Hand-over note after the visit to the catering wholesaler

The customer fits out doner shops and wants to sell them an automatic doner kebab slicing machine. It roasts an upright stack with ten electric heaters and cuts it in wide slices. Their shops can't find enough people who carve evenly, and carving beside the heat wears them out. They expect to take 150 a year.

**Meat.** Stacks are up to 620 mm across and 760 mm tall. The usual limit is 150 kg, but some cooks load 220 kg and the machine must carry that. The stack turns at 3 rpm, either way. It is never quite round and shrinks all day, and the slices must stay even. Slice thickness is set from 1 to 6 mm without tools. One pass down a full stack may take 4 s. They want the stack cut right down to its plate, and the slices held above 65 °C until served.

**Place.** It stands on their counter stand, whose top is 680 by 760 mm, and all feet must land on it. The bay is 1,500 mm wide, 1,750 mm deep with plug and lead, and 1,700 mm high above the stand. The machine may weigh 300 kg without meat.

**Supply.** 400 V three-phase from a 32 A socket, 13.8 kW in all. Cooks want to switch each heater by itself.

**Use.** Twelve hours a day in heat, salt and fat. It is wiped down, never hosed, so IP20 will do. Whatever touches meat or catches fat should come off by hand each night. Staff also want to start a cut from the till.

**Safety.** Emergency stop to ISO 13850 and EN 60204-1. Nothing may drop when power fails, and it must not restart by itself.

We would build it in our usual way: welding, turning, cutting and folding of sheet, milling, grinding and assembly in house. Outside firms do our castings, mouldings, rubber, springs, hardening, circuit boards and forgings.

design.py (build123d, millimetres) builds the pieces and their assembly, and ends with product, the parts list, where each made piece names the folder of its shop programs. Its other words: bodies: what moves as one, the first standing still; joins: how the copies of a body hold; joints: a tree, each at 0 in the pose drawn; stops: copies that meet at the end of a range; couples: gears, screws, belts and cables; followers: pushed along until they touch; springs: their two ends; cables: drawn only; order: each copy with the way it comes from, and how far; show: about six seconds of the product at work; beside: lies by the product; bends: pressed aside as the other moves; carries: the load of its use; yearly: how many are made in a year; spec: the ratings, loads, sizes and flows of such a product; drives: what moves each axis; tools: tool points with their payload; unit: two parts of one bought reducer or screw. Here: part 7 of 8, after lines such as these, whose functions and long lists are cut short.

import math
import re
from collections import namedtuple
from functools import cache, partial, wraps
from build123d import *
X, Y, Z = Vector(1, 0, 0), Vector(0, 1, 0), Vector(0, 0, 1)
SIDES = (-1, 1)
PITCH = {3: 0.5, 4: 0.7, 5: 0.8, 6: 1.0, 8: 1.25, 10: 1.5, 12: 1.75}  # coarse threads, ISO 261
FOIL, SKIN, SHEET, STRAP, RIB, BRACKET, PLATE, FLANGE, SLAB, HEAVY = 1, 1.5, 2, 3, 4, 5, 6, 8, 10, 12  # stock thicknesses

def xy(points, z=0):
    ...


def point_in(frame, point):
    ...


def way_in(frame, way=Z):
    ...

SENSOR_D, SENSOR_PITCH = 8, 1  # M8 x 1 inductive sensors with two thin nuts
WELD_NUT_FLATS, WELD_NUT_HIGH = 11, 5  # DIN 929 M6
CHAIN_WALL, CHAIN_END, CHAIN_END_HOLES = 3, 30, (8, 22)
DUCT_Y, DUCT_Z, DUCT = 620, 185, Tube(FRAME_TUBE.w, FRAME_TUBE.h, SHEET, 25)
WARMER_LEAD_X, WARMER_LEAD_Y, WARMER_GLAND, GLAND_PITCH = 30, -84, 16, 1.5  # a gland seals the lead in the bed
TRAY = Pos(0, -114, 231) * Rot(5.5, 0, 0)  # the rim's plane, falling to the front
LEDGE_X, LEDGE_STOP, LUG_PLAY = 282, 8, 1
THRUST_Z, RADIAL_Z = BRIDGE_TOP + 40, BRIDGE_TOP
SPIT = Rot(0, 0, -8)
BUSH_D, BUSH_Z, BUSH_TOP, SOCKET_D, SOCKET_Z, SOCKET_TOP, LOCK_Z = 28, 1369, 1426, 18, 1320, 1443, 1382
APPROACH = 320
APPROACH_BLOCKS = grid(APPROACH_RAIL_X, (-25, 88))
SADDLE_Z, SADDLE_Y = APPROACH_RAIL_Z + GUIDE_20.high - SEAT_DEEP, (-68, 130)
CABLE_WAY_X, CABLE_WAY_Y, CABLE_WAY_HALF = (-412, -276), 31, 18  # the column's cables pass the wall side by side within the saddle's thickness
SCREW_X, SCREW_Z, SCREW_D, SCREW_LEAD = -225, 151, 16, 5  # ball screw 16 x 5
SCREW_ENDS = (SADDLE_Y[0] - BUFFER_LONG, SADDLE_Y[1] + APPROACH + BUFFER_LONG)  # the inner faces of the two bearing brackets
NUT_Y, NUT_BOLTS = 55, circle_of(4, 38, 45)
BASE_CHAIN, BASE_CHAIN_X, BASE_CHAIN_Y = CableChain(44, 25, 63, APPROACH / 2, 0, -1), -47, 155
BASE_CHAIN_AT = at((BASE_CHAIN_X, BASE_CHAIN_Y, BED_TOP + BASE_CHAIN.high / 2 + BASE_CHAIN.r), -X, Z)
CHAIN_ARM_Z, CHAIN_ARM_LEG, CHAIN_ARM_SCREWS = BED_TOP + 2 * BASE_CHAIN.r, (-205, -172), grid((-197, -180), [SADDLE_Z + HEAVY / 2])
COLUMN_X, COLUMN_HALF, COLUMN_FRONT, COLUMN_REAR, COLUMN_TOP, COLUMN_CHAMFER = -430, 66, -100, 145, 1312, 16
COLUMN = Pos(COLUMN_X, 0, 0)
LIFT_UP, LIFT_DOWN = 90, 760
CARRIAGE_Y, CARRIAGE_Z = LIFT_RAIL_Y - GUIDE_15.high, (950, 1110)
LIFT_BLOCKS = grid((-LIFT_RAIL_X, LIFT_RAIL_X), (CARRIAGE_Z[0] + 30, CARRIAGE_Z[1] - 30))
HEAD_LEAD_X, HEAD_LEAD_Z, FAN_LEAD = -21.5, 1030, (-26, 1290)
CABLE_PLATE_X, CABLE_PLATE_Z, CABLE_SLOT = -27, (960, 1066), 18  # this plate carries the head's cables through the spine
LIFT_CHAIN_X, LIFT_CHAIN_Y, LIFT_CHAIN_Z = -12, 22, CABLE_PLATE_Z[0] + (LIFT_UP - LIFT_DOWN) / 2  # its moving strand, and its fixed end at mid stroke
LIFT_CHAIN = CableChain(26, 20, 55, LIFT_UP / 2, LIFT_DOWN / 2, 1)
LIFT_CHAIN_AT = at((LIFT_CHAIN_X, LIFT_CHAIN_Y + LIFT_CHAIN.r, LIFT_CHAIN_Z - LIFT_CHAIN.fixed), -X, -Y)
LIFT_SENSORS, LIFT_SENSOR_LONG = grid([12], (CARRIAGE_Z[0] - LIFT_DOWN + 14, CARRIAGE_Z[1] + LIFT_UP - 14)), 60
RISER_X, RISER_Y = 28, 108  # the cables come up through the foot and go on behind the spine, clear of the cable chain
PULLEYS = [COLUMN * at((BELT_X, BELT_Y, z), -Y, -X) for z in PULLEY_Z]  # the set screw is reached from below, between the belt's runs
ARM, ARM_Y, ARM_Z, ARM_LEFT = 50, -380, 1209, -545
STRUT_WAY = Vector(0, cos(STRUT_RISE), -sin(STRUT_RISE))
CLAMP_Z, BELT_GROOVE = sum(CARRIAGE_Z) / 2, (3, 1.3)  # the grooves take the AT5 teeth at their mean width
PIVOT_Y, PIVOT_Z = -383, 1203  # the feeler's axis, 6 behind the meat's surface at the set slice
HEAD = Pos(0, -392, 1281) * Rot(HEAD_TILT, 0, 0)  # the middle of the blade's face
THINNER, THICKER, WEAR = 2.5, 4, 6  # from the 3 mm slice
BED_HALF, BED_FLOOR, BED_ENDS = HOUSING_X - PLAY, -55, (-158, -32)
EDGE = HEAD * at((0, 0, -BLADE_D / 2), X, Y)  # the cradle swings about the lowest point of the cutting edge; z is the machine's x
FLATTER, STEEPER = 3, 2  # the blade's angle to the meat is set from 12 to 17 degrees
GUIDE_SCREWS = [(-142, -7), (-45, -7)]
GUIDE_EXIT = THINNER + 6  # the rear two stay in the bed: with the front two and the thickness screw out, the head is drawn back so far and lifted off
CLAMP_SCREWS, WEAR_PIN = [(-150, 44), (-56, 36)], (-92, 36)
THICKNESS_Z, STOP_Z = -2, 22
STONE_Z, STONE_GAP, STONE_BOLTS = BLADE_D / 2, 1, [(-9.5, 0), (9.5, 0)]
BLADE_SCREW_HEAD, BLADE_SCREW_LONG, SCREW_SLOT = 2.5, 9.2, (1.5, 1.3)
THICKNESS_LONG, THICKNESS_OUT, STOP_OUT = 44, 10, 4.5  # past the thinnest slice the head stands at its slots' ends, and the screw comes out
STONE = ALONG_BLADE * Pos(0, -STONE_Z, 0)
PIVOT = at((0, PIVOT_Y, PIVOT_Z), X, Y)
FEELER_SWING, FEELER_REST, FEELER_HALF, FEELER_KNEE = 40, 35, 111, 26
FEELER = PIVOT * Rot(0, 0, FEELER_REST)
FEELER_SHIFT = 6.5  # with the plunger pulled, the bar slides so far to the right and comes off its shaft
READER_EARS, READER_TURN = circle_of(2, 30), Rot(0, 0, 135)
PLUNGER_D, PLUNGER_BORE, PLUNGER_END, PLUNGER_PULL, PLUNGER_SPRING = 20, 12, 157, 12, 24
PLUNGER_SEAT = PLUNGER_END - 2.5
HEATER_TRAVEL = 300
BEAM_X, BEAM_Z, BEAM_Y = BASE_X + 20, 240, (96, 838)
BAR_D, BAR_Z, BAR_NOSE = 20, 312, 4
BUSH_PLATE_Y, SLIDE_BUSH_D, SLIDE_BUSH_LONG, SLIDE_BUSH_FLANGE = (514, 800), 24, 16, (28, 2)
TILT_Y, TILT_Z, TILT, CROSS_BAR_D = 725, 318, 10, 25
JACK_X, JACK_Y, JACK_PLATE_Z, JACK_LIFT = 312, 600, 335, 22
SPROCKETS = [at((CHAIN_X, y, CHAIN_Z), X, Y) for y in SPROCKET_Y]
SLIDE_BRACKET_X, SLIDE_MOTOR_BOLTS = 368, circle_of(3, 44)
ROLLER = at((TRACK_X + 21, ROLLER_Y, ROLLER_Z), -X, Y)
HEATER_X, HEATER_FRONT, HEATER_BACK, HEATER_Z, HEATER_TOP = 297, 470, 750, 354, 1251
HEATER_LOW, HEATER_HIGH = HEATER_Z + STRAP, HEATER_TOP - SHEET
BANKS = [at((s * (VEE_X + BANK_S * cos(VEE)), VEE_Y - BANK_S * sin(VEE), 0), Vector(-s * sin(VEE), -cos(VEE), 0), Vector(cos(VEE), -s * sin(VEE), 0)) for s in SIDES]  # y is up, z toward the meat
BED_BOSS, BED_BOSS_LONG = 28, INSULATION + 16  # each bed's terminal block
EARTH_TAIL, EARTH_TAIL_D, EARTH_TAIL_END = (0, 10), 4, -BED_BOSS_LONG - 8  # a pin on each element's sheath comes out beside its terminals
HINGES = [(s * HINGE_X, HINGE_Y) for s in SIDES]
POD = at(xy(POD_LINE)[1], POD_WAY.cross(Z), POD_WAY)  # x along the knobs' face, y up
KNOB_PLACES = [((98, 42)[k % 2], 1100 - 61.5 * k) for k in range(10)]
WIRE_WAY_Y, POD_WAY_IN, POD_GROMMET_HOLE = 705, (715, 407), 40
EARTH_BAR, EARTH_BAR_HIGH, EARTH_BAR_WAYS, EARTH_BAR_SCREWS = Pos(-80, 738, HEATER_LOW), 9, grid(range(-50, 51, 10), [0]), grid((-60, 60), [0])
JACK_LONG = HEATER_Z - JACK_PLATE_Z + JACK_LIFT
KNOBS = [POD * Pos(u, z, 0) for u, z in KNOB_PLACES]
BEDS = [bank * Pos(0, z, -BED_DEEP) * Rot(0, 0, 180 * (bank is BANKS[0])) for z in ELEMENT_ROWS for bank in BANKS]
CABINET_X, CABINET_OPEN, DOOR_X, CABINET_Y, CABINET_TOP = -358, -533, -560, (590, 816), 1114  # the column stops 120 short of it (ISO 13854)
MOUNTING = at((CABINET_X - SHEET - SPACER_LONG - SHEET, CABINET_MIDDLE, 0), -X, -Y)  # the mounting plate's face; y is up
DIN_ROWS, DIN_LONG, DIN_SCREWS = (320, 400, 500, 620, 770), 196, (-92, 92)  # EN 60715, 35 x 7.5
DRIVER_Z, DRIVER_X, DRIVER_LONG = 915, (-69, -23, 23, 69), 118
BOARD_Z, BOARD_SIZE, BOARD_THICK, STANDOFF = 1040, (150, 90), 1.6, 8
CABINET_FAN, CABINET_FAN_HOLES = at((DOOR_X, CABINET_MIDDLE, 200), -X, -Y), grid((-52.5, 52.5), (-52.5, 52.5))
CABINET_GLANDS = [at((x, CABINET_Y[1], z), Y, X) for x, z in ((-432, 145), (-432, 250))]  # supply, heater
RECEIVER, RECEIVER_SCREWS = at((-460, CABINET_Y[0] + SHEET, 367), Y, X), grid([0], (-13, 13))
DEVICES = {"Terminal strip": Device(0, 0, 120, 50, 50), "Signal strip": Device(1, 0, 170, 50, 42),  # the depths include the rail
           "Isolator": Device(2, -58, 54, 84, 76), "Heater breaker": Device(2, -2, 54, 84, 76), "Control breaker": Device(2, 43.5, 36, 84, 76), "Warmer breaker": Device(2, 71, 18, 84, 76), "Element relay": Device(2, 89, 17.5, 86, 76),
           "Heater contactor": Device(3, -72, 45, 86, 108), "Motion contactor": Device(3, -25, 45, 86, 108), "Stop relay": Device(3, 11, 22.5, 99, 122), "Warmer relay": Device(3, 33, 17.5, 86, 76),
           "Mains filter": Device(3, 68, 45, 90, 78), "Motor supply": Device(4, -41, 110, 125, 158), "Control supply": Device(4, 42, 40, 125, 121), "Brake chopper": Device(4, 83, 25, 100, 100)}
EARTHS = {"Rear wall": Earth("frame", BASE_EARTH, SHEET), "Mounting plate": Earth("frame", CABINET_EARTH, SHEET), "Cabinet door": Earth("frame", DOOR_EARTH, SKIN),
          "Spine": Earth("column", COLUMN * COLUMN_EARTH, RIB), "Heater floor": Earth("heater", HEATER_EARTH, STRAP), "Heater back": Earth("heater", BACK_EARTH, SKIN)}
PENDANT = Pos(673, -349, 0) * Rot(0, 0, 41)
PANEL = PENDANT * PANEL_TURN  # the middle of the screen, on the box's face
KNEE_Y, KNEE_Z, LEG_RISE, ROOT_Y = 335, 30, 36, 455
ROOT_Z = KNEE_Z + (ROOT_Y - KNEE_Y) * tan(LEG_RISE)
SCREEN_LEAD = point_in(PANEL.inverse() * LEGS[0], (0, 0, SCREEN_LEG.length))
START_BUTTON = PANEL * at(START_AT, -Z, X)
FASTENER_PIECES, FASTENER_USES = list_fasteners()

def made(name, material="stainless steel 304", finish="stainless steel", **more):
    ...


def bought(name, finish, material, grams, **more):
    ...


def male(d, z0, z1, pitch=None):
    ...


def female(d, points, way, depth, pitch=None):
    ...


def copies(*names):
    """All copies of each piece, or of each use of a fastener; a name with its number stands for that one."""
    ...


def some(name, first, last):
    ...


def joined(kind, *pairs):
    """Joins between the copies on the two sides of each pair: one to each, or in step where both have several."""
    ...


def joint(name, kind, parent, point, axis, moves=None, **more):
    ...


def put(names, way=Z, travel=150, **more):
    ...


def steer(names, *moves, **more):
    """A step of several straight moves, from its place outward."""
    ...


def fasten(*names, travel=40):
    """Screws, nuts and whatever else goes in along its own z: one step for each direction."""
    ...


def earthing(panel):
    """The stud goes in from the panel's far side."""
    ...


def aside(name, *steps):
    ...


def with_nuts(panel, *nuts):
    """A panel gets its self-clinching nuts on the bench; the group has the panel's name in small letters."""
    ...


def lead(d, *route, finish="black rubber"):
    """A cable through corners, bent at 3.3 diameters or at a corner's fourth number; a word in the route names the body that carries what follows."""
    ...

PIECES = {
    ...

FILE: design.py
    "Blade seal": bought("lip seal 18 x 28 x 5 FKM", "black rubber", "rubber FKM", 3),
    "Blade hub": made("Blade hub", threads=female(6, [(0, 0, 0)], -Z, 11)),
    "Blade circlip": bought("circlip DIN 471, 15 x 1", "stainless steel", "stainless spring steel 301", 1, flexible=True),
    "Motor pin": bought("slotted spring pin ISO 8752, 3 x 14", "stainless steel", "stainless spring steel 301", 0.5),
    "Blade": made("Blade", "stainless steel 420"),
    "Blade screw": made("Blade screw", threads=male(6, -1.5, -BLADE_SCREW_LONG)),
    "Feeler bearing outer ring": {"bought": "BEARING 688"},
    "Feeler bearing inner ring": {"bought": "BEARING 688"},
    "Angle sensor": bought("contactless angle sensor 24 V, 0 to 5 V out", "black plastic", "PBT-GF30", 20, threads=female(3, xy(READER_EARS), -Z, 5)),
    "Angle sensor shaft": bought("contactless angle sensor 24 V, 0 to 5 V out", "steel", "stainless steel 304", 7),
    "Feeler spring": made("Feeler spring", "stainless spring steel 301", flexible=True),
    "Ball knob": bought("ball knob DIN 319, 25 mm, M6", "black plastic", "bakelite", 11, threads=female(6, [(0, 0, 0)], Z, 11)),
    "Slide buffer": bought("rubber buffer sleeve 20 x 32", "black rubber", "rubber NR", 12),
    "Slide bush": bought("flanged sintered bronze bush 20 x 24 x 16", "bronze", "sintered bronze", 18),
    "Jack plate": made("Jack plate", threads=female(12, [(JACK_X, JACK_Y, JACK_PLATE_Z)], Z, HEAVY)),
    "Roller stud": bought("track roller 34 mm with a plastic tyre, M8 stud", "steel", "steel C45", 25, threads=male(8, 0, -15)),
    "Roller": bought("track roller 34 mm with a plastic tyre, M8 stud", "#1f8a3a plastic", "acetal (POM)", 15),
    "Jack screw": made("Jack screw", threads=male(12, -3.15, -JACK_LONG)),
    "Slide gearmotor": bought("worm gear motor 24 V 30 W, 8 rpm", "grey paint", "aluminium A380", 900, threads=female(5, xy(SLIDE_MOTOR_BOLTS), -Z, 9)),
    "Slide gearmotor shaft": bought("worm gear motor 24 V 30 W, 8 rpm", "steel", "steel C45", 32),
    "Drive sprocket": bought("sprocket 06B, 12 teeth, bore 10", "steel", "steel C45", 60, threads=female(5, [(0, 12.5, -9.5)], -Y, 7.5)),
    "Idler sprocket": bought("idler sprocket 06B, 12 teeth, on a stud", "steel", "steel C45", 50),
    "Chain idler stud": bought("idler sprocket 06B, 12 teeth, on a stud", "steel", "steel C45", 45, threads=male(8, 0, -15)),
    "Chain": bought("roller chain 06B-1, 131 links, with a 06B-2 connecting link", "zinc steel", "steel C45", 510),
    "Connecting link": bought("roller chain 06B-1, 131 links, with a 06B-2 connecting link", "zinc steel", "steel C45", 6),
    "Chain clamp": made("Chain clamp", "aluminium 6061-T6", "aluminium"),
    "Slide sensor": bought("inductive sensor M8 x 50, 24 V PNP, 3 mm range", "chrome", "brass C360", 15, threads=male(8, -0.5, -50, SENSOR_PITCH)),
    "Insulation": bought("calcium silicate board 20 mm, 1000 C, cut and drilled", "white paint", "ceramic", 1000),
    "Element bed": bought("radiant heating element 230 V 1300 W on a ceramic bed, with earth pin, thermostat and thermal fuse", "black paint", "ceramic", 850),
    "Element": bought("radiant heating element 230 V 1300 W on a ceramic bed, with earth pin, thermostat and thermal fuse", "#f0140f paint", "stainless steel 304", 90),
    "Pane glass": bought("glass-ceramic pane 4 mm, 272 x 877", "clear", "glass", 2430),
    "Wing hinge nut": bought("all-metal lock nut M5", "stainless steel", "stainless steel 304", 1.3, threads=female(5, [(0, 0, 0)], Z, 5)),
    "Heater switch": bought("rotary heater switch 250 V 16 A", "white plastic", "PA6-GF30", 60, threads=male(10, 8, 0, 0.75)),
    "Switch spindle": bought("rotary heater switch 250 V 16 A", "steel", "steel C45", 9),
    "Heater knob": bought("cooker knob 56 mm with a steel spring clip, for a 6 mm flatted spindle", "black plastic", "PA6-GF30", 28),
    "Handle": bought("bridge handle 104 mm", "black plastic", "PA6-GF30", 55),
    "Heater terminal block": bought("ceramic terminal block 400 V 32 A, 16 ways", "white plastic", "ceramic", 220),
    "Earth bar": bought("brass earth terminal bar, 11 ways", "brass", "brass C360", 90),
    "Heater gland": bought("brass cable gland M25 with a silicone seal", "chrome", "brass C360", 75, threads=male(25, 0, -9, 1.5)),
    "Heater gland nut": bought("brass gland lock nut M25", "chrome", "brass C360", 12, threads=female(25, [(0, 0, 0)], Z, 5, 1.5)),
    "Bed gland": bought("brass cable gland M16, IP68, for 4.5 to 10 mm", "chrome", "brass C360", 30, threads=male(WARMER_GLAND, 0, -PLATE, GLAND_PITCH)),
    "Wall grommet": bought("cable grommet for a 14 mm hole", "black rubber", "rubber EPDM", 1),
    "Cheek grommet": bought("cable grommet for a 14 mm hole", "black rubber", "rubber EPDM", 1),
    "Lead bush": bought("cable grommet for a 10 x 10 tube", "black rubber", "rubber EPDM", 1),
    "Spine grommet": bought("cable grommet for a 14 mm hole", "black rubber", "rubber EPDM", 1),
    "Head grommet": bought("cable grommet for a 14 mm hole", "black rubber", "rubber EPDM", 1),
    "Pendant grommet": bought("cable grommet for a 26 mm hole", "black rubber", "rubber EPDM", 2),
    "Reader grommet": bought("cable grommet for an 8 mm hole", "black rubber", "rubber EPDM", 1),
    "Heater grommet": bought("silicone cable grommet for a 14 mm hole", "white rubber", "silicone", 1),
    "Pod grommet": bought("silicone cable grommet for a 40 mm hole", "white rubber", "silicone", 3),
    "Thickness nut": bought("weld nut DIN 929 M6", "stainless steel", "stainless steel 304", 3, threads=female(6, [(0, 0, 0)], Z, WELD_NUT_HIGH)),
    "Mounting plate": made("Mounting plate", "galvanised steel DX51D", "zinc steel"),
    "DIN rail": bought("top-hat rail EN 60715, 35 x 7.5 x 196", "zinc steel", "galvanised steel DX51D", 65),
    "Terminal strip": bought("rail terminal strip 400 V 32 A, 15 ways", "grey plastic", "PA6", 240),
    "Signal strip": bought("rail terminal strip 24 V, 32 ways", "grey plastic", "PA6", 240),
    "Isolator": bought("main isolator switch 400 V 40 A, 3 poles", "white plastic", "PA6", 240),
    "Heater breaker": bought("circuit breaker C32, 3 poles", "white plastic", "PA6", 360),
    "Control breaker": bought("circuit breaker C10, 1 pole and neutral", "white plastic", "PA6", 220),
    "Element relay": bought("relay 230 V 16 A, 24 V coil", "grey plastic", "PA6", 70),
    "Warmer breaker": bought("residual current breaker B6, 30 mA, 1 pole and neutral", "white plastic", "PA6", 130),
    "Heater contactor": bought("contactor 400 V 32 A, 24 V coil, with a mirror contact", "grey plastic", "PA6", 370),
    "Motion contactor": bought("contactor 48 V DC 40 A, 24 V coil, with a mirror contact", "grey plastic", "PA6", 370),
    "Stop relay": bought("two-channel emergency stop relay 24 V with monitored manual reset", "#f2c500 plastic", "PA6", 190),
    "Warmer relay": bought("relay 230 V 16 A, 24 V coil", "grey plastic", "PA6", 70),
    "Mains filter": bought("mains filter 230 V 10 A", "aluminium", "aluminium 5052-H32", 300),
    "Motor supply": bought("power supply 230 V to 48 V 20 A, 26 A for 3 s", "aluminium", "aluminium 5052-H32", 2470),
    "Brake chopper": bought("shunt regulator 48 V 50 W, with its resistor", "aluminium", "aluminium 6063-T6", 250),
    "Control supply": bought("power supply 230 V to 24 V 5 A", "aluminium", "aluminium 5052-H32", 700),
    "Spit driver": bought("stepper driver 48 V 4.2 A", "black paint", "aluminium 6063-T6", 300),
    "Approach driver": bought("closed-loop stepper driver 48 V 5.6 A", "black paint", "aluminium 6063-T6", 300),
    "Lift driver": bought("servo driver 48 V 8 A, 20 A peak, with brake and ready outputs", "black paint", "aluminium 6063-T6", 300),
    "Blade driver": bought("brushless driver 48 V 5 A, 10 A peak", "black paint", "aluminium 6063-T6", 300),
    "Controller board": made("Controller board", "FR4", "green plastic"),

    "Cabinet fan": bought("fan 120 x 25, 24 V 4 W", "black plastic", "PBT-GF30", 160, threads=female(4, xy(CABINET_FAN_HOLES, 25), -Z, 25)),
    "Cabinet filter": bought("fan filter 120 x 115 with mat", "grey plastic", "ABS", 60),
    "Cabinet gland": bought("cable gland M25", "grey plastic", "PA6", 25, threads=male(25, 0, -9, 1.5)),
    "Cabinet gland nut": bought("gland lock nut M25", "grey plastic", "PA6", 5, threads=female(25, [(0, 0, 0)], Z, 5, 1.5)),
    "Mains plug": bought("plug IEC 60309, 400 V 32 A, 5 poles", "#c0281e plastic", "PA6", 260),
    "Receiver": bought("radio receiver 868 MHz, 5 V, serial output", "black plastic", "ABS", 35, threads=female(4, xy(RECEIVER_SCREWS), Z, 7)),
    "Aerial": bought("stub aerial 868 MHz, M8 x 1", "black rubber", "rubber EPDM", 12, threads=male(8, 0, -10, SENSOR_PITCH)),
    "Transmitter": bought("hand transmitter 868 MHz, six keys, with its cell", "dark grey plastic", "ABS", 55),
    "Touchscreen": bought("touchscreen 4.3 inch, 24 V, RS-485, with panel clips", "dark grey plastic", "ABS", 280),
    "Screen glass": bought("touchscreen 4.3 inch, 24 V, RS-485, with panel clips", "#8d9398 plastic", "glass", 15),
    "Stop button": bought("emergency stop switch 40 mm, two NC contacts 24 V", "#e0281e plastic", "PA6", 55, threads=male(22, 0, -12, 1)),
    "Stop button nut": bought("lock nut M22 x 1", "black plastic", "PA6", 3, threads=female(22, [(0, 0, 0)], Z, 5, 1)),
    "Start button": bought("flat push button switch 22 mm, IP65, one NO contact 24 V", "stainless steel", "stainless steel 304", 30, threads=male(22, 0, -12, 1)),
    "Start button nut": bought("lock nut M22 x 1", "black plastic", "PA6", 3, threads=female(22, [(0, 0, 0)], Z, 5, 1)),
    "Legend plate": bought("legend plate for a 22 mm button", "#9fb0c8 plastic", "ABS", 3),
    **{name: {"bought": standard, "finish": "black paint" if name == "Element screw" else "stainless steel"} for name, (standard, _) in FASTENER_PIECES.items()},
    **{name: {"bought": standard, "finish": "stainless steel", "material": "stainless steel 420"} for name, (standard, _) in FASTENER_PIECES.items() if standard.startswith(("CLINCH", "STUD"))},
}
MOVING = {
    "spit": ["Worm wheel hub", "Thrust bearing inner ring", "Spindle bearing inner ring", "Spindle", "Spindle key", "Drive head", "Head seal", "Drive cap", "Spit cup", "Cup flange",
        "Spit bar", "Spit point", "Large meat plate", "Small meat plate"],
    "socket": ["Top socket", "Point bush"],
    "lock screw": ["Socket lock screw"],
    "column": ["Approach block", "Saddle", "Ball nut", "Nut bracket", "Spine", "Column foot", "Column head", "Rail pad", "Lift rail", "Lift stop", "Column left side",
        "Column right side", "Slot cover", "Column back", "Motor cowl", "Fan cowl", "Slot lining", "Column cap", "Column fan", "Column filter", "Lift gearmotor",
        "Idler stud", "Lift belt", "Lift sensor", "Column terminal block", "Spine grommet", "Lower cable cover", "Upper cable cover", "Lead tube", "Lead bush", "Chain arm", "Base chain end", "Chain anchor", "Lift chain"],
    "ball screw": ["Screw bearing inner ring", "Ball screw", "Screw lock nut", "Approach motor shaft", "Coupling"],
    "arm": ["Lift block", "Carriage plate", "Belt clamp", "Bracket side", "Bracket chin", "Bracket lid", "Strut", "Cross arm", "Knee box", "Arm gusset", "Left cheek",
        "Right cheek", "Splash shield", "Reader bracket", "Cradle pad", "Cradle shim", "Bearing boss", "Feeler bearing outer ring", "Angle sensor", "Feeler spring", "Plunger body",
        "Plunger spring", "Cheek grommet", "Reader grommet", "Belt plate", "Cable plate", "Lift chain end"],
    "lift pulley": ["Lift gearmotor shaft", "Lift pulley"],
    "idler pulley": ["Idler pulley"],
    "cradle": ["Cradle plate", "Cradle beam", "Head bed", "Bed apron", "Apron seal", "Guide screw", "Guide thumb screw", "Thickness spring", "Head grommet", "Thickness nut"],
    "head": ["Housing side", "Housing front", "Housing top", "Cover yoke", "Blade cover", "Blade guard", "Cover screw", "Cover pin", "Stop screw"],
    "carrier": ["Clamp screw", "Wear stop screw", "Motor carrier", "Carrier side", "Blade motor", "Sharpener motor", "Blade nose", "Blade bearing outer ring", "Nose circlip", "Blade seal"],
    "thickness screw": ["Thickness screw"],
    "blade": ["Blade motor shaft", "Motor pin", "Blade bearing inner ring", "Blade hub", "Blade circlip", "Blade", "Blade screw"],
    "sharpener": ["Sharpener shaft", "Sharpening stone"],
    "feeler": ["Feeler bar", "Feeler drive boss", "Feeler free boss", "Feeler shaft", "Feeler bearing inner ring", "Angle sensor shaft", "Reader collar"],
    "plunger": ["Plunger pin", "Ball knob"],
    "heater carriage": ["Bush plate", "Slide bush", "Comb plate", "Inner plate", "Roller plate", "Jack plate", "Cross bar", "Roller axle", "Roller stud", "Chain clamp",
        "Connecting link"],
    "roller": ["Roller"],
    "jack screw": ["Jack screw"],
    "heater": ["Tilt lug", "Tilt quadrant", "Heater floor", "Heater lid", "Heater left side", "Heater right side", "Pod front", "Pod cap", "Heater back", "Element pan",
        "Element bed", "Element", "Pane frame", "Pane glass", "Glass keeper", "Pull foot", "Pane pull", "Pane ledge", "Pane clip", "Heater switch", "Handle",
        "Heater terminal block", "Earth bar", "Heater gland", "Heater gland nut", "Heater grommet", "Pod grommet", "Insulation", "Wing hinge nut"],
    "drive sprocket": ["Slide gearmotor shaft", "Drive sprocket"],
    "idler sprocket": ["Idler sprocket"],
    "left wing": ["Left wing"],
    "right wing": ["Right wing"],
}

# TIG welds throughout, stitched on the long seams; those of deck, tray and bin run all along
WELDS = joined(
    "weld", ("Frame tube", "Bed"), ("Bridge pad", "Frame tube"), ("Bed rib, Cabinet rib, Approach pad, Foot boss", "Bed"), ("Bed", "Wall rib"), ("Wall rib", "Front wall"), ("Home bracket", "Front wall, Frame tube-1"),
    ("Right wall", "Bed"), ("Left wall", "Bed"), ("Front wall", "Bed"), ("Rear wall", "Bed"), ("Slot sill", "Left wall"), ("Cable duct", "Left wall"), ("Corner post", "Right wall"),
    ("Tray ledge", "Front wall"), ("Guide beam", "Right wall"), ("Guide beam", "Corner post"), ("Front end plate", "Guide beam"), ("Rear end plate", "Guide beam"), ("Slide stop", "Guide beam"),
    ("Idler bracket", "Guide beam"), ("Slide motor bracket", "Guide beam"), ("Roller track", "Left wall"),
    ("Deck rib", "Deck tray"), ("Rib end", "Deck rib"), ("Hub collar", "Deck tray"), ("Left deck side, Right deck side", "Deck tray"), ("Deck tab", "Left deck side"),
    ("Tray front, Tray lug", "Front tray"), ("Front flare", "Tray front"), ("Side flare", "Front tray"), ("Left bin end, Right bin end", "Meat bin"),
    ("Cup flange", "Spit cup"), ("Spit bar", "Spit cup"), ("Spit point", "Spit bar"),
    ("Post", "Post foot"), ("Diagonal", "Post"), ("Top arm", "Diagonal"), ("Top arm cap", "Top arm"), ("Link pad", "Top arm"), ("Link stud", "Link pad"), ("Socket bush", "Top link"),
    ("Column foot", "Spine"), ("Column head", "Spine"), ("Rail pad, Chain anchor, Lead tube", "Spine"), ("Motor cowl", "Column back"),
    ("Bracket side", "Carriage plate"), ("Bracket chin", "Bracket side"), ("Bracket lid", "Bracket side"), ("Strut", "Bracket side"), ("Strut", "Cross arm"), ("Knee box", "Cross arm"), ("Arm gusset", "Cross arm"),
    ("Left cheek", "Cross arm"), ("Cradle pad", "Left cheek, Right cheek"), ("Cradle beam", "Cradle plate"), ("Splash shield", "Left cheek"), ("Splash shield", "Right cheek"), ("Head bed", "Cradle beam"),
    ("Bearing boss", "Left cheek"), ("Plunger body", "Right cheek"), ("Housing side", "Housing front"), ("Housing side", "Housing top"), ("Housing side", "Cover yoke"), ("Blade guard", "Cover yoke"), ("Blade guard", "Housing side-2, Housing side-1"),
    ("Carrier side", "Motor carrier"), ("Thickness nut, Bed apron", "Head bed"), ("Strut", "Knee box"),
    ("Feeler drive boss", "Feeler bar"), ("Feeler free boss", "Feeler bar"),
    ("Bush plate", "Comb plate"), ("Bush plate", "Inner plate"), ("Cross bar", "Inner plate"), ("Cross bar", "Roller plate"), ("Roller axle", "Roller plate"), ("Jack plate", "Inner plate"),
    ("Heater left side", "Heater floor"), ("Heater right side", "Heater floor"), ("Heater left side", "Heater lid"), ("Heater right side", "Heater lid"), ("Element pan", "Heater left side, Heater right side"),
    ("Pod front", "Heater floor"), ("Pod front", "Heater lid"), ("Pane ledge", "Heater floor"), ("Pane pull", "Pane frame"), ("Pull foot", "Pane frame"), ("Glass keeper", "Pane frame"), ("Tilt quadrant", "Heater floor"), ("Spacer", "Cabinet"),
    ("Hood side", "Pendant back"), ("Hood side", "Pendant hood"), ("Screen leg", "Pendant back"), ("Screen leg", "Root leg"), ("Root leg", "Root plate"), ("Root plate", "Clamp plate"), ("Clamp rod", "Lower clamp plate"),
    ("Clamp rod", "Clamp plate"), ("Clamp pillar", "Clamp plate"))
JOINS = [
    *WELDS,
    # the lip seals and the spring pin are drawn as plain rings, at the size they have when fitted
    *joined("press", ("Thrust bearing outer ring", "Spindle housing"), ("Spindle bearing outer ring", "Spindle housing"), ("Thrust bearing inner ring", "Spindle"), ("Spindle bearing inner ring", "Spindle"),
            ("Spindle seal", "Spindle housing"), ("Head pin", "Spindle"), ("Screw bearing outer ring-2", "Bearing cartridge"), ("Screw bearing inner ring", "Ball screw"), ("Blade bearing outer ring", "Blade nose"),
            ("Blade bearing inner ring", "Blade hub"), ("Blade seal", "Blade nose"), ("Blade pin", "Blade hub"), ("Feeler cross pin", "Feeler shaft"), ("Spring anchor", "Reader bracket"),
            ("Feeler stop pin", "Reader collar"), ("Slide bush", "Bush plate"), ("Point bush", "Top socket"), ("Centre ball", "Drive cap"), ("Motor pin", "Blade motor shaft")),
    # these go on by hand: the h9 shaft is a push fit in its bearing, the knobs grip by their clips and the rubber parts by their stretch
    *joined("press", ("Feeler bearing inner ring", "Feeler shaft"), ("Heater knob", "Switch spindle"), ("Slide buffer", "Guide bar"), ("Head seal", "Drive head"), ("Apron seal", "Bed apron"), ("Wall grommet", "Rear wall"), ("Spine grommet", "Spine"), ("Lead bush", "Lead tube"),
            ("Cheek grommet", "Left cheek"), ("Head grommet", "Head bed"), ("Reader grommet", "Reader bracket"), ("Heater grommet, Pod grommet", "Heater right side"),
            ("Pendant grommet", "Right wall, Root plate, Pendant back")),
    # self-clinching parts: the sheet flows into an undercut that is not drawn
    *joined("press", ("Lid nut", "Base lid"), ("Slot hood nut", "Left wall"), ("Column side stud", "Column right side"), ("Column back nut", "Column left side, Column right side"), ("Cowl nut", "Column cap"), ("Reader nut", "Reader bracket"), ("Feeler stop nut", "Left cheek"),
            ("Cover nut", "Cover yoke"), ("Clamp nut", "Carrier side"), ("Housing nut", "Housing front"), ("Element nut", "Element pan"), ("Pane clip nut, Pod cap nut", "Heater lid"),
            ("Heater back nut", "Heater left side, Heater right side, Pod front"), ("Handle nut", "Heater right side"), ("Door nut", "Cabinet"), ("Pendant box nut", "Pendant box"),
            ("DIN rail nut, Driver nut, Board standoff", "Mounting plate"), ("Earth stud", ", ".join(EARTHS)), ("Warmer lid stud", "Warmer lid"), ("Lift chain end nut", "Cable plate")),
    # retaining compound, the own bond of screen and sponge strip, and contact glue
    *joined("glue", ("Feeler bearing outer ring", "Bearing boss"), ("Screen glass", "Touchscreen"), ("Lid seal", "Base lid"), ("Slot lining", "Column left side, Column right side, Slot cover, Slot cover")),
    *joined("rests", ("Deck tray", "Base lid"), ("Front tray", "Tray ledge"), ("Meat bin", "Warmer lid"), ("Strainer", "Meat bin"), ("Spit cup", "Centre ball"), ("Large meat plate", "Cup flange"),
            ("Small meat plate", "Large meat plate"), ("Pane frame", "Heater floor"), ("Pane glass", "Pane frame")),
    *joined("snap", *[(name, f"DIN rail-{device.row + 1}") for name, device in DEVICES.items()], ("Touchscreen", "Pendant box"), ("Blade circlip", "Blade hub"), ("Nose circlip", "Blade nose")),
]

BLADE_WAY, HEAD_UP, POD_OUT, PANEL_OUT = way_in(HEAD, Y), way_in(HEAD), way_in(POD), way_in(PANEL, -Y)
JOINTS = [
    joint("spit", "hinge", "frame", (0, 0, THRUST_Z), Z),
    joint("approach", "slide", "frame", (SCREW_X, NUT_Y, SADDLE_Z), Y, "column", range=[0, APPROACH]),
    joint("ball screw", "hinge", "frame", (SCREW_X, SCREW_ENDS[1], SCREW_Z), Y),
    joint("lift", "slide", "column", (COLUMN_X, CARRIAGE_Y, CLAMP_Z), Z, "arm", range=[-LIFT_DOWN, LIFT_UP]),
    joint("lift pulley", "hinge", "column", PULLEYS[1].position, Y),
    joint("idler pulley", "hinge", "column", PULLEYS[0].position, Y),
    joint("blade angle", "hinge", "arm", EDGE.position, X, "cradle", range=[-FLATTER, STEEPER], holds_by=["Cradle screw-1", "Cradle plate-1"]),
    joint("thickness screw", "screw", "cradle", point_in(HEAD, (0, BED_ENDS[0], THICKNESS_Z)), BLADE_WAY, pitch=PITCH[6], range=[-360 * THICKNESS_OUT / PITCH[6], 360 * THICKER / PITCH[6]], comes_out=True),
    joint("thickness", "slide", "cradle", point_in(HEAD, (0, *GUIDE_SCREWS[0])), BLADE_WAY, "head", range=[-THINNER, THICKER]),
    joint("wear shift", "slide", "head", point_in(HEAD, (0, *WEAR_PIN)), HEAD_UP, "carrier", range=[-WEAR, 0], holds_by=["Clamp screw-1", "Housing side-1"]),
    joint("blade", "hinge", "carrier", HEAD.position, BLADE_WAY),
    joint("sharpener", "slide", "carrier", STONE.position, BLADE_WAY, range=[0, STONE_GAP]),  # to a new blade; the rest of the stroke follows its wear
    joint("feeler", "hinge", "arm", PIVOT.position, X, range=[-FEELER_SWING, 0]),
    joint("plunger", "slide", "arm", point_in(PIVOT, (0, 0, PLUNGER_SEAT)), X, range=[0, PLUNGER_PULL]),
    joint("lock screw", "screw", "frame", (BUSH_D / 2, 0, LOCK_Z), X, pitch=PITCH[5], range=[0, 7 * 360], comes_out=True),
    joint("socket", "slide", "frame", (0, 0, LOCK_Z), Z, range=[BUSH_TOP - SOCKET_TOP, 110], comes_out=True, after={"lock screw": 360}, holds_by=["Socket lock screw-1", "Top socket-1"]),
    joint("heater slide", "slide", "frame", (BEAM_X, BUSH_PLATE_Y[0], BAR_Z), Y, "heater carriage", range=[-HEATER_TRAVEL, 0]),
    joint("drive sprocket", "hinge", "frame", SPROCKETS[1].position, X),
    joint("idler sprocket", "hinge", "frame", SPROCKETS[0].position, X),
    joint("roller", "hinge", "heater carriage", ROLLER.position, X),
    joint("jack screw", "screw", "heater carriage", (JACK_X, JACK_Y, JACK_PLATE_Z), Z, pitch=PITCH[12], range=[0, 360 * JACK_LIFT / PITCH[12]]),
    joint("heater tilt", "hinge", "heater carriage", (0, TILT_Y, TILT_Z), -X, "heater", range=[0, TILT]),  # the quadrant's bolt is eased for this and drawn tight again
    *[joint(f"{side} wing", "hinge", "heater", (*hinge, HEATER_TOP), Z * s, range=[-155, 0], holds_by=[f"Wing washer-{k + 1}", f"{side.title()} wing-1"])
      for k, (s, side, hinge) in enumerate(zip(SIDES, ("left", "right"), HINGES))],
    *[joint(f"knob {k}", "hinge", "heater", knob.position, POD_OUT, holds_by=[f"Heater switch-{k}", f"Switch spindle-{k}"]) for k, knob in enumerate(KNOBS, 1)],
]

ORDER = sum([
    put("Bed"), put("Cabinet rib", -Z), put("Bed rib", -Z), put("Foot boss", -Z), put("Approach pad"), put("Frame tube"), put("Bridge pad"), put("Right wall", X), with_nuts("Left wall", "Slot hood nut"), put("@left wall", -X),
    put("Front wall", -Y), put("Rear wall", Y), put("Slot sill", -X), put("Cable duct", -X), put("Corner post", X), put("Tray ledge", -Y),
    put("Wall rib, Home bracket", Z, 200), put("Guide beam", X), put("Front end plate", -Y), put("Rear end plate", Y), put("Slide stop", X), put("Idler bracket, Slide motor bracket", -Z), put("Roller track"),
    put("Bed gland", Z, 250), fasten("Wall grommet", "Pendant grommet-1"), earthing("Rear wall"), fasten("Foot nut"), put("Foot", -Z),
    aside("spindle unit", put("Spindle housing"), put("Thrust bearing outer ring, Thrust bearing inner ring"), put("Spindle bearing outer ring, Spindle bearing inner ring", -Z), put("Spindle", Z, 250), put("Spindle seal"),
          put("Spit bridge", -Z), put("Spindle key", way_in(SPIT, X)), put("Spit gearmotor, Worm wheel hub", -Z), fasten("Housing bolt")),
    put("@spindle unit", Z, 250), fasten("Bridge bolt"),
    put("Approach rail-1", Z, 250), steer("Approach rail-2", Z * 10, -X * 40, Z * 250), fasten("Approach rail screw"),
    *[steer(f"Approach block-{k}", Y * (520 - y), Z * 250) for k, (_, y) in enumerate(APPROACH_BLOCKS, 1)],
    put("Home sensor nut-2", Y, 30), put("Home sensor-1"), put("Home sensor nut-1"), put("Far sensor nut-2", -X, 30), put("Home sensor-2"), put("Far sensor nut-1"),
    aside("saddle", put("Saddle"), put("Lower cable cover", -Z), fasten(some("Cable cover screw", 1, 4))), steer("@saddle", Z * 1.2, -X * 400), fasten("Saddle screw"),
    put("Upper cable cover", -X), fasten(some("Cable cover screw", 5, 6)), put("Slot brush", -X, 200), put("Slot hood", -X, 200), fasten("Slot hood screw"),
    aside("screw unit", put("Ball screw, Ball nut"), put("Nut bracket", Y, 600), fasten("Nut screw"),
          *[[*aside(f"end bearing {k}", put(housing), put(f"Screw bearing outer ring-{k}, Screw bearing inner ring-{k}", way)), *put(f"@end bearing {k}", way), *put(f"Screw bracket-{k}", way)]
            for k, way, housing in ((1, -Y, "Floating cartridge"), (2, Y, "Bearing cartridge"))], fasten("Cartridge screw", "Approach buffer"), put("Screw lock nut", Y), put("Coupling", Y)),
    put("@screw unit", Z, 250), fasten("Screw bracket bolt", "Nut bracket bolt"),
    aside("approach drive", put("Approach motor bracket"), put("Approach motor, Approach motor shaft", Y), fasten("Approach motor screw", travel=120)),
    steer("@approach drive", Y * 13, Z * 100, -Y * 30, Z * 150), fasten("Motor bracket bolt", "Coupling screw"), put("Coupling guard", Z, 250), fasten("Coupling guard screw"),
    put("Base chain, Base chain end", Z, 250), fasten("Base chain screw"), steer("Chain arm", Y * 40, Z * 150), fasten("Chain arm screw", "Base chain end screw"),
    aside("slide terminals", put("Wiring plate"), put("Base terminal block", -X), fasten("Base terminal screw")), put("@slide terminals", -X, 60), fasten("Wiring plate screw"),
    aside("pendant", put("Clamp plate"), put("Clamp rod", -Z), put("Lower clamp plate", -Z), put("Clamp pillar"), put("Root plate"), put("Root leg", way_in(PENDANT, -Y)), put("Screen leg", way_in(PENDANT, -Y)),
          put("Pendant back", PANEL_OUT), put("Hood side-1", way_in(PENDANT, -X)), put("Hood side-2", way_in(PENDANT, X)), put("Pendant hood"), fasten("Pendant grommet-2, Pendant grommet-3"),
          aside("screen box", put("Pendant box"), fasten("Pendant box nut"), put("Touchscreen, Screen glass", PANEL_OUT), put("Legend plate", PANEL_OUT), put("Stop button", PANEL_OUT), put("Stop button nut", -PANEL_OUT),
                put("Start button", way_in(START_BUTTON)), steer("Start button nut", way_in(PANEL) * 34, -PANEL_OUT * 100)), put("@screen box", PANEL_OUT), fasten("Pendant box screw")),
    put("@pendant", way_in(PENDANT, -Y), 200), fasten("Pendant bolt"),
    put("Slide sensor nut-3", Z), put("Slide sensor nut-4", -Z), put("Slide sensor", X), put("Slide sensor nut-1, Slide sensor nut-2", X),
    put("Drive head"), fasten("Head pin", travel=80), aside("base lid", put("Base lid"), fasten("Lid nut", travel=10), put("Lid seal")), steer("@base lid", Z * 45, -Y * 40, Z * 150), fasten("Lid screw"), put("Head seal"),
    aside("cap", put("Drive cap"), put("Centre ball"), put("Drive ball", -Z)), put("@cap"), fasten("Cap set screw"),
    aside("deck", put("Deck tray"), put("Left deck side", -X), put("Right deck side", X), put("Deck tab"), put("Deck rib"), put("Rib end", -Y), put("Hub collar")), put("@deck"),
    aside("column", put("Spine"), put("Column foot", -Z), put("Column head"), put("Rail pad", -Y), put("Chain anchor, Lead tube", Y), fasten("Spine grommet"), fasten("Lead bush", travel=12), earthing("Spine"),
          put("Lift rail", -Y), fasten("Lift rail screw"), *[steer(f"Lift block-{k}", Z * (1245 - z), -Y * 150) for k, (_, z) in enumerate(LIFT_BLOCKS, 1)],
          put("Lift gearmotor, Lift gearmotor shaft", Y, 250), fasten("Gearbox screw"),
          aside("belt", put("Lift pulley"), put("Idler pulley, Idler stud"), [{"put": ["Lift belt-1"], "in_place": "wound"}], put("Belt clamp", -Y), put("Belt plate", X), fasten("Belt plate screw")),
          put("@belt", -Y), fasten("Pulley screw", "Idler washer", "Idler nut", "Lift stop"), steer("Lift stop nut", Y * 60, -Z * 25, Y * 200),
          put("Lift sensor nut-1, Lift sensor nut-2", -Y), put("Lift sensor", Y), put("Lift sensor nut-3, Lift sensor nut-4", Y),
          put("Column terminal block", Y), fasten("Column terminal screw"),
          aside("arm", put("Carriage plate"), put("Bracket side", -Y), put("Bracket chin", -Z), put("Bracket lid"), put("Strut", -STRUT_WAY), put("Cross arm", -Y), put("Knee box", -Z), with_nuts("Left cheek", "Feeler stop nut"),
                put("@left cheek", X), put("Arm gusset", -Y), put("Bearing boss", X), put("Cradle pad-1", X), put("Splash shield", -Y), put("Right cheek", X), put("Cradle pad-2", -X), put("Plunger body", X),
                aside("cradle", put("Cradle beam"), put("Cradle plate-1", -X), put("Cradle plate-2", X), put("Head bed", HEAD_UP), put("Bed apron", BLADE_WAY), put("Thickness nut", HEAD_UP),
                      put("Head grommet", -X, 20), put("Apron seal", HEAD_UP), fasten("Guide screw")),
                put("@cradle", BLADE_WAY, 250), put("Cradle shim", BLADE_WAY, 250), fasten("Cradle screw", "Feeler stop screw"),
                put("Cheek grommet", X, 20), put("Plunger spring", -X), put("Plunger pin", -X), fasten("Plunger nut"), put("Ball knob", X), put("Feeler bearing outer ring, Feeler bearing inner ring", X),
                aside("reader", put("Reader bracket"), fasten("Reader nut", travel=10), put("Reader grommet", X), put("Spring anchor", X), steer("Angle sensor, Angle sensor shaft", -X * 23, -Y * 80), fasten("Angle sensor screw"),
                      put("Feeler spring", X), aside("collar", put("Reader collar"), put("Feeler stop pin", -X)), put("@collar", X), put("Feeler shaft", X), fasten("Collar screw")),
                put("@reader", -X, 500), fasten("Reader bracket screw"), put("Feeler cross pin", way_in(FEELER, X)),
                aside("feeler", put("Feeler bar"), put("Feeler drive boss", -X), put("Feeler free boss", X)),
                steer("@feeler", X * FEELER_SHIFT, Y * 100, aside={copy: [PLUNGER_PULL, 0, 0] for copy in copies("Plunger pin", "Plunger nut", "Ball knob")})),
          put("@arm", -Y), fasten("Carriage screw"), fasten("Belt clamp screw", travel=70), with_nuts("Cable plate", "Lift chain end nut"), put("@cable plate", Y, 200), fasten("Cable plate screw", travel=80),
          steer("Lift chain, Lift chain end", X * 30, Y * 200), fasten("Lift chain screw", "Lift chain end screw"),
          aside("left panel", put("Column left side"), fasten(some("Column back nut", 1, 3)), put("Slot lining-1", X)), put("@left panel", -X),
          aside("right panel", put("Column right side"), fasten(some("Column back nut", 4, 6)), put("Column side stud", X, 15), put("Slot lining-2", -X)), put("@right panel", X), steer("Column side nut", -X * 28, Y * 200),
          aside("slot strip", put("Slot cover"), put("Slot lining-3, Slot lining-4", Y)), put("@slot strip", Z, 1300),
          fasten("Column side screw", "Slot cover screw"), aside("back", put("Column back"), put("Motor cowl", Y)), put("@back", Y), fasten("Column back screw"), with_nuts("Column cap", "Cowl nut"), put("@column cap"), fasten("Column cap screw", "Column cap bolt"),
          aside("fan unit", put("Fan cowl"), put("Column filter", Y), put("Column fan", Y), fasten("Column fan screw")), put("@fan unit"), fasten("Cowl screw")),
    put("@column", Z, 300), fasten("Column bolt"),
    aside("knife", put("Motor carrier"), put("Carrier side", -BLADE_WAY), fasten("Clamp nut", travel=10), put("Sharpener motor, Sharpener shaft", -BLADE_WAY), fasten("Sharpener screw", "Stone nut"), put("Sharpening stone", BLADE_WAY),
          put("Blade motor, Blade motor shaft", -BLADE_WAY), put("Motor pin", X, 40),
          aside("nose", put("Blade nose"), put("Blade bearing outer ring-1, Blade bearing inner ring-1", BLADE_WAY), put("Blade bearing outer ring-2, Blade bearing inner ring-2", BLADE_WAY),
                put("Nose circlip", BLADE_WAY), put("Blade seal", BLADE_WAY), put("Blade hub", BLADE_WAY), put("Blade circlip", -BLADE_WAY), fasten("Blade pin")),
          put("@nose", BLADE_WAY), fasten("Blade motor screw", travel=60)),
    aside("head", put("Housing front"), fasten("Housing nut"), put("Housing side-1", -X), put("Housing side-2", X), put("Housing top", HEAD_UP), put("Cover yoke", BLADE_WAY), put("Blade guard", BLADE_WAY), fasten("Cover nut", "Cover pin"),
          steer("@knife", -HEAD_UP * 12, -BLADE_WAY * 17.5, -HEAD_UP * 200), fasten("Wear stop screw", "Clamp screw"), fasten("Stop screw nut"), put("Stop screw", -BLADE_WAY)),
    steer("@head", -BLADE_WAY * GUIDE_EXIT, HEAD_UP * 150), fasten("Guide thumb screw"), put("Thickness spring", -HEAD_UP), put("Thickness screw", -BLADE_WAY), put("Blade", BLADE_WAY), put("Blade screw", BLADE_WAY),
    steer("Blade cover", HEAD_UP * 14, BLADE_WAY * 100), fasten("Cover screw"),
    aside("carriage", put("Inner plate"), put("Bush plate", X), put("Comb plate", X), put("Jack plate", -X), put("Cross bar", -X), put("Tilt lug-2", -X, 700), put("Tilt lug-1", -X), put("Roller plate", -X), put("Roller axle", -X),
          put("Slide bush-1", -Y), put("Slide bush-2", Y), put("Roller, Roller stud", -X), put("Jack screw", -Z)),
    steer("@carriage", X * 15, Z * 200), put("Slide buffer"), put("Guide bar", -Y, 800), fasten("Guide bar bolt"),
    put("Slide gearmotor, Slide gearmotor shaft", -X), fasten("Slide motor screw"), put("Drive sprocket", X), fasten("Sprocket screw", travel=14),
    put("Idler sprocket, Chain idler stud", X), steer("Chain idler washer", -X * 14, -Z * 100), steer("Chain idler nut", -X * 14, -Z * 100),
    put("Chain clamp", X), [{"put": ["Chain-1", "Connecting link-1"], "in_place": "threaded"}], fasten("Chain clamp screw"), put("Chain guard", X), fasten("Chain guard screw"),
    aside("top support", put("Post foot"), put("Post"), put("Diagonal"), put("Top arm", -Y), put("Top arm cap", -Y), put("Link pad"), put("Link stud")), put("@top support", Y), fasten("Post bolt", "Post nut"),
    aside("cabinet", put("Cabinet"), put("Spacer", -X), fasten("Door nut"), put("Cabinet sole", -X), fasten("Cabinet gland"), put("Cabinet gland nut", -Y, 30),
          aside("plate", put("Mounting plate"), fasten("DIN rail nut", "Driver nut"), put("Board standoff", X), earthing("Mounting plate"), put("DIN rail", -X), fasten("DIN rail screw"), *[put(name, -X) for name in DEVICES],
                put("Spit driver, Approach driver, Lift driver, Blade driver", -X), fasten("Driver screw"), put("Controller board", -X), fasten("Board screw")),
          put("@plate", -X), fasten("Mounting plate screw"), put("Receiver", -X), fasten("Receiver screw"), put("Aerial", Y), fasten("Aerial nut", travel=15)),
    put("@cabinet", -X), fasten("Cabinet bolt", "Cabinet nut"),
    aside("door", put("Cabinet door"), earthing("Cabinet door"), put("Cabinet fan", X), put("Cabinet filter", -X), fasten("Cabinet fan screw")), put("@door", -X), fasten("Door screw"), put("Mains plug"), put("Transmitter"),
    aside("heater", put("Heater floor"), put("Tilt quadrant", -Z), earthing("Heater floor"),
          with_nuts("Heater left side", some("Heater back nut", 1, 3)), put("@heater left side", -X), with_nuts("Heater right side", some("Heater back nut", 4, 6), "Handle nut"), put("@heater right side", X),
          *[[*with_nuts(f"Element pan-{k}", some("Element nut", 10 * k - 9, 10 * k)), *put(f"@element pan-{k}", Z, 1000)] for k in (1, 2)], fasten("Heater grommet"), put("Pod grommet", X, 20),
          with_nuts("Pod front", some("Heater back nut", 7, 9)), put("@pod front", X), with_nuts("Heater lid", "Pane clip nut", "Pod cap nut"), put("@heater lid"), *[put(f"Pane ledge-{k}", -Z) for k in (1, 2)],
          *[put(f"Insulation-{k}", way_in(bank), 100) for k, bank in enumerate(BANKS, 1)], *[put(f"Element bed-{k}, Element-{k}", way_in(bed), 100) for k, bed in enumerate(BEDS, 1)], fasten("Element screw"),
          *[steer(f"Heater switch-{k}, Switch spindle-{k}", -POD_OUT * 25, Y * 200) for k in range(1, len(KNOBS) + 1)], fasten("Switch nut", "Heater knob"),
          put("Handle", X), fasten("Handle screw"), put("Heater terminal block, Earth bar", Y), fasten("Heater terminal screw", "Earth bar screw"), put("Pod cap"), fasten("Pod cap screw"),
          *[[*aside(f"pane {k}", put(f"Pane frame-{k}"), put(some("Pull foot", 2 * k - 1, 2 * k), way_in(bank)), put(f"Pane pull-{k}", way_in(bank)), put(f"Pane glass-{k}", -way_in(bank)), put(some("Glass keeper", 2 * k - 1, 2 * k), -way_in(bank))),
             *steer(f"@pane {k}", Z * 10, way_in(bank) * 100)] for k, bank in enumerate(BANKS, 1)],
          put("Pane clip"), fasten("Pane clip screw"), put("Wing washer"), put("Wing pivot nut", -Y), put("Left wing, Right wing", -Y), fasten("Wing pivot screw", "Wing hinge screw"),
          *[steer(f"Wing hinge nut-{k}", -Z * 20, -X * s * 60, -Y * 200) for k, s in enumerate(SIDES, 1)]),
    put("@heater"), *[steer(copy, Z * 20, Y * 100) for copy in copies("Lug bolt")], fasten("Quadrant bolt"),
    aside("heater back", put("Heater back"), earthing("Heater back"), put("Heater gland", Y), put("Heater gland nut", -Y)), put("@heater back", Y), fasten("Heater back screw"),
    aside("warmer", put("Warmer pan"), put("Heat shield"), put("Warmer element"), fasten("Warmer element screw", "Warmer element nut"),
          aside("warmer lid", put("Warmer lid"), put("Warmer lid stud", Z, 15)), put("@warmer lid"), fasten("Warmer lid nut")), put("@warmer", -Y, 400), fasten("Warmer bolt"),
    aside("bin", put("Meat bin"), put("Left bin end", -X), put("Right bin end", X), put("Strainer")), put("@bin", -Y, 400),
    aside("tray", put("Front tray"), put("Tray front", -Y), put("Tray lug", -Z), put("Front flare"), put("Side flare")), steer("@tray", way_in(TRAY) * (LEDGE_STOP + 1), -Y * 25, Z * 150),
    aside("spit", put("Spit cup"), put("Spit bar"), put("Cup flange", Z, 950), put("Spit point"), put("Large meat plate", Z, 950), put("Small meat plate", Z, 950)), put("@spit"),
    aside("link", put("Top link"), put("Socket bush")), put("@link"), put("Link strap"), fasten("Link nut"), aside("socket", put("Top socket"), put("Point bush", -Z)), put("@socket"), put("Socket lock screw", X),
], [])


DUCT_ROWS = {25: 56, 14: 112, 3: 124, -8: 134, -19: 142, -27: 150}  # each row of cables in the duct, and how far before the mounting plate it comes down
WIRE_PLANE = 168  # the cabinet's own wires, drawn straight from terminal to terminal


def through_duct(d, start, dy, dz, *route, **look):
    """A cable from a terminal or plug, through the duct into the base; None keeps its place in the duct."""
    out = point_in(MOUNTING, (start.X, start.Y, DUCT_ROWS[dz]))
    place = (out.X, DUCT_Y + dy, DUCT_Z + dz)
    route = [tuple(own if value is None else value for value, own in zip(p, place)) if None in tuple(p) else p for p in route]
    return lead(d, point_in(MOUNTING, start), out, (*place[:2], out.Z - 60), place, *route, **look)


def terminal(name, u, side):
    """A screw terminal on the upper (1) or lower (-1) shoulder of a device, in the mounting plate's frame."""
    device = DEVICES[name]
    return Vector(device.x + u, DIN_ROWS[device.row] + side * (device.tall / 2 - 8), device.deep - 16)


def panel_wire(d, a, b, finish="blue plastic"):
    return lead(d, *[point_in(MOUNTING, p) for p in (a, (a.X, a.Y, WIRE_PLANE), (b.X, b.Y, WIRE_PLANE), b)], finish=finish)


def driver_plug(k, v):
    return Vector(DRIVER_X[k], DRIVER_Z + v, 88)


def board_plug(u, v=-33):
    return Vector(u, BOARD_Z + v, STANDOFF - SHEET + BOARD_THICK)


def to_pendant(rise, end):
    corners = [(0, 640, ROOT_Z + rise), (0, ROOT_Y, ROOT_Z + rise), (0, KNEE_Y, KNEE_Z + rise)]
    return [*[point_in(PENDANT, p) for p in corners], point_in(PANEL, SCREEN_LEAD + Vector(0, -7, 2.5 + rise)), point_in(PANEL, end)]


def in_column(*points):
    return [point_in(COLUMN, p) for p in points]


def round_the_chain(chain, frame, lane):
    return [(*point_in(frame, (s * chain.r, -chain.r, -lane)), chain.r) for s in SIDES]

def to_column(d, start, dy, dz, k, *route):
    """In lane k of the base's cable chain, over the chain arm, through the saddle's cable way and up the column."""
    lane, (outer, rear), tied = 9 * (k - 1.5), divmod(k, 2), CHAIN_ARM_Z + 5
    x, y, z, drop = BASE_CHAIN_X + lane, CABLE_WAY_Y + lane, SADDLE_Z + HEAVY / 2, CABLE_WAY_X[1] - 6
    low, high = round_the_chain(BASE_CHAIN, BASE_CHAIN_AT, lane)
    riser = RISER_X + 9 * outer - 3, RISER_Y + 8.6 * (rear - 0.5)
    return through_duct(d, start, dy, dz, (x, None, None), (x, None, low[2]), "column", low, high, (x, 224 + lane, high[2]), (-190 - lane, 224 + lane, tied), (-190 - lane, y, tied), (drop, y, tied), (drop, y, z),
                        *in_column((RISER_X, y, z), (RISER_X, y, 170), (*riser, 280), (*riser, 560)), *route)


def up_the_arm(lane, x, rise):
    """Through the lift's cable chain, along the cable plate, through the carriage and up the strut."""
    mouth = Vector(COLUMN_X + x - HEAD_LEAD_X, ARM_Y + ARM / 2, PIVOT_Z)
    return [*round_the_chain(LIFT_CHAIN, COLUMN * LIFT_CHAIN_AT, lane), "arm",
            *in_column((LIFT_CHAIN_X + lane, LIFT_CHAIN_Y, CABLE_PLATE_Z[0] + CHAIN_END), (x, LIFT_CHAIN_Y, HEAD_LEAD_Z + rise), (x, -122, HEAD_LEAD_Z + rise)), mouth + STRUT_WAY * 222 - X * 10], mouth


def to_lift_sensor(k, above=0):
    x, z = LIFT_SENSORS[k]
    return [(x, 44, z + above), (x, 44, z), (x, CARRIAGE_Y + 1.5 + LIFT_SENSOR_LONG, z)]


def to_element(k):
    (u, z), bed, tail = KNOB_PLACES[k], BEDS[k], -BED_BOSS_LONG
    behind = [(-110, WIRE_WAY_Y, bed.position.Z)] if bed.position.X < 0 else []
    return lead(5, "heater", *[point_in(POD, (u + 8, z, out)) for out in (-38, -62)], (328, WIRE_WAY_Y, z), (265, WIRE_WAY_Y, z), *behind, point_in(bed, (0, 0, tail - 40)), point_in(bed, (0, 0, tail)), finish="white plastic")


def earth_element(k):
    way, pin = point_in(EARTH_BAR, (*EARTH_BAR_WAYS[k], EARTH_BAR_HIGH - 3)), [point_in(BEDS[k], (*EARTH_TAIL, EARTH_TAIL_END - out)) for out in (0, 22)]
    return lead(3, "heater", *pin, (pin[1].X, way.Y - 20, pin[0].Z), (way.X, way.Y - 20, pin[0].Z), (way.X, way.Y, pin[0].Z - 25), way, finish=EARTH_WIRE)


def into_pod(k, *route):
    """From the heater's terminal block through the pod's grommet, in lane k; None keeps its place in the grommet."""
    across, up = divmod(k, 3)
    x, y, z = 210 - 45 * up - 12 * across, POD_WAY_IN[0] + 9 - 6 * across, POD_WAY_IN[1] + 6 * (up - 1)
    return lead(5, "heater", (x, y, HEATER_LOW + 22), (x, y, z), *[(p[0] - 6 * up, y, p[2] or z) if None in tuple(p) else p for p in route], finish="white plastic")


def to_switch(k):
    u, z = KNOB_PLACES[k]
    return into_pod(k, (392, None, None), (392, None, z - 12), *[point_in(POD, (u - 8, z - 12, out)) for out in (-72, -38)])


HEAD_LANE, READER_LANE, CHAIN_MOUTH_Y = -5.5, 4, LIFT_CHAIN_Y + 2 * LIFT_CHAIN.r
(HEAD_ROUTE, HEAD_MOUTH), (READER_ROUTE, READER_MOUTH) = up_the_arm(HEAD_LANE, HEAD_LEAD_X + 1, -4), up_the_arm(READER_LANE, HEAD_LEAD_X - 1, 6)
EARTH_WIRE, RED_WIRE = "#7aa828 plastic", "#c0281e plastic"
SUPPLY_IN, HEATER_OUT = (gland.position for gland in CABINET_GLANDS)
STRIP_FOOT, LOOP_Y = DIN_ROWS[0] - DEVICES["Terminal strip"].tall / 2, CABINET_Y[1] + 79
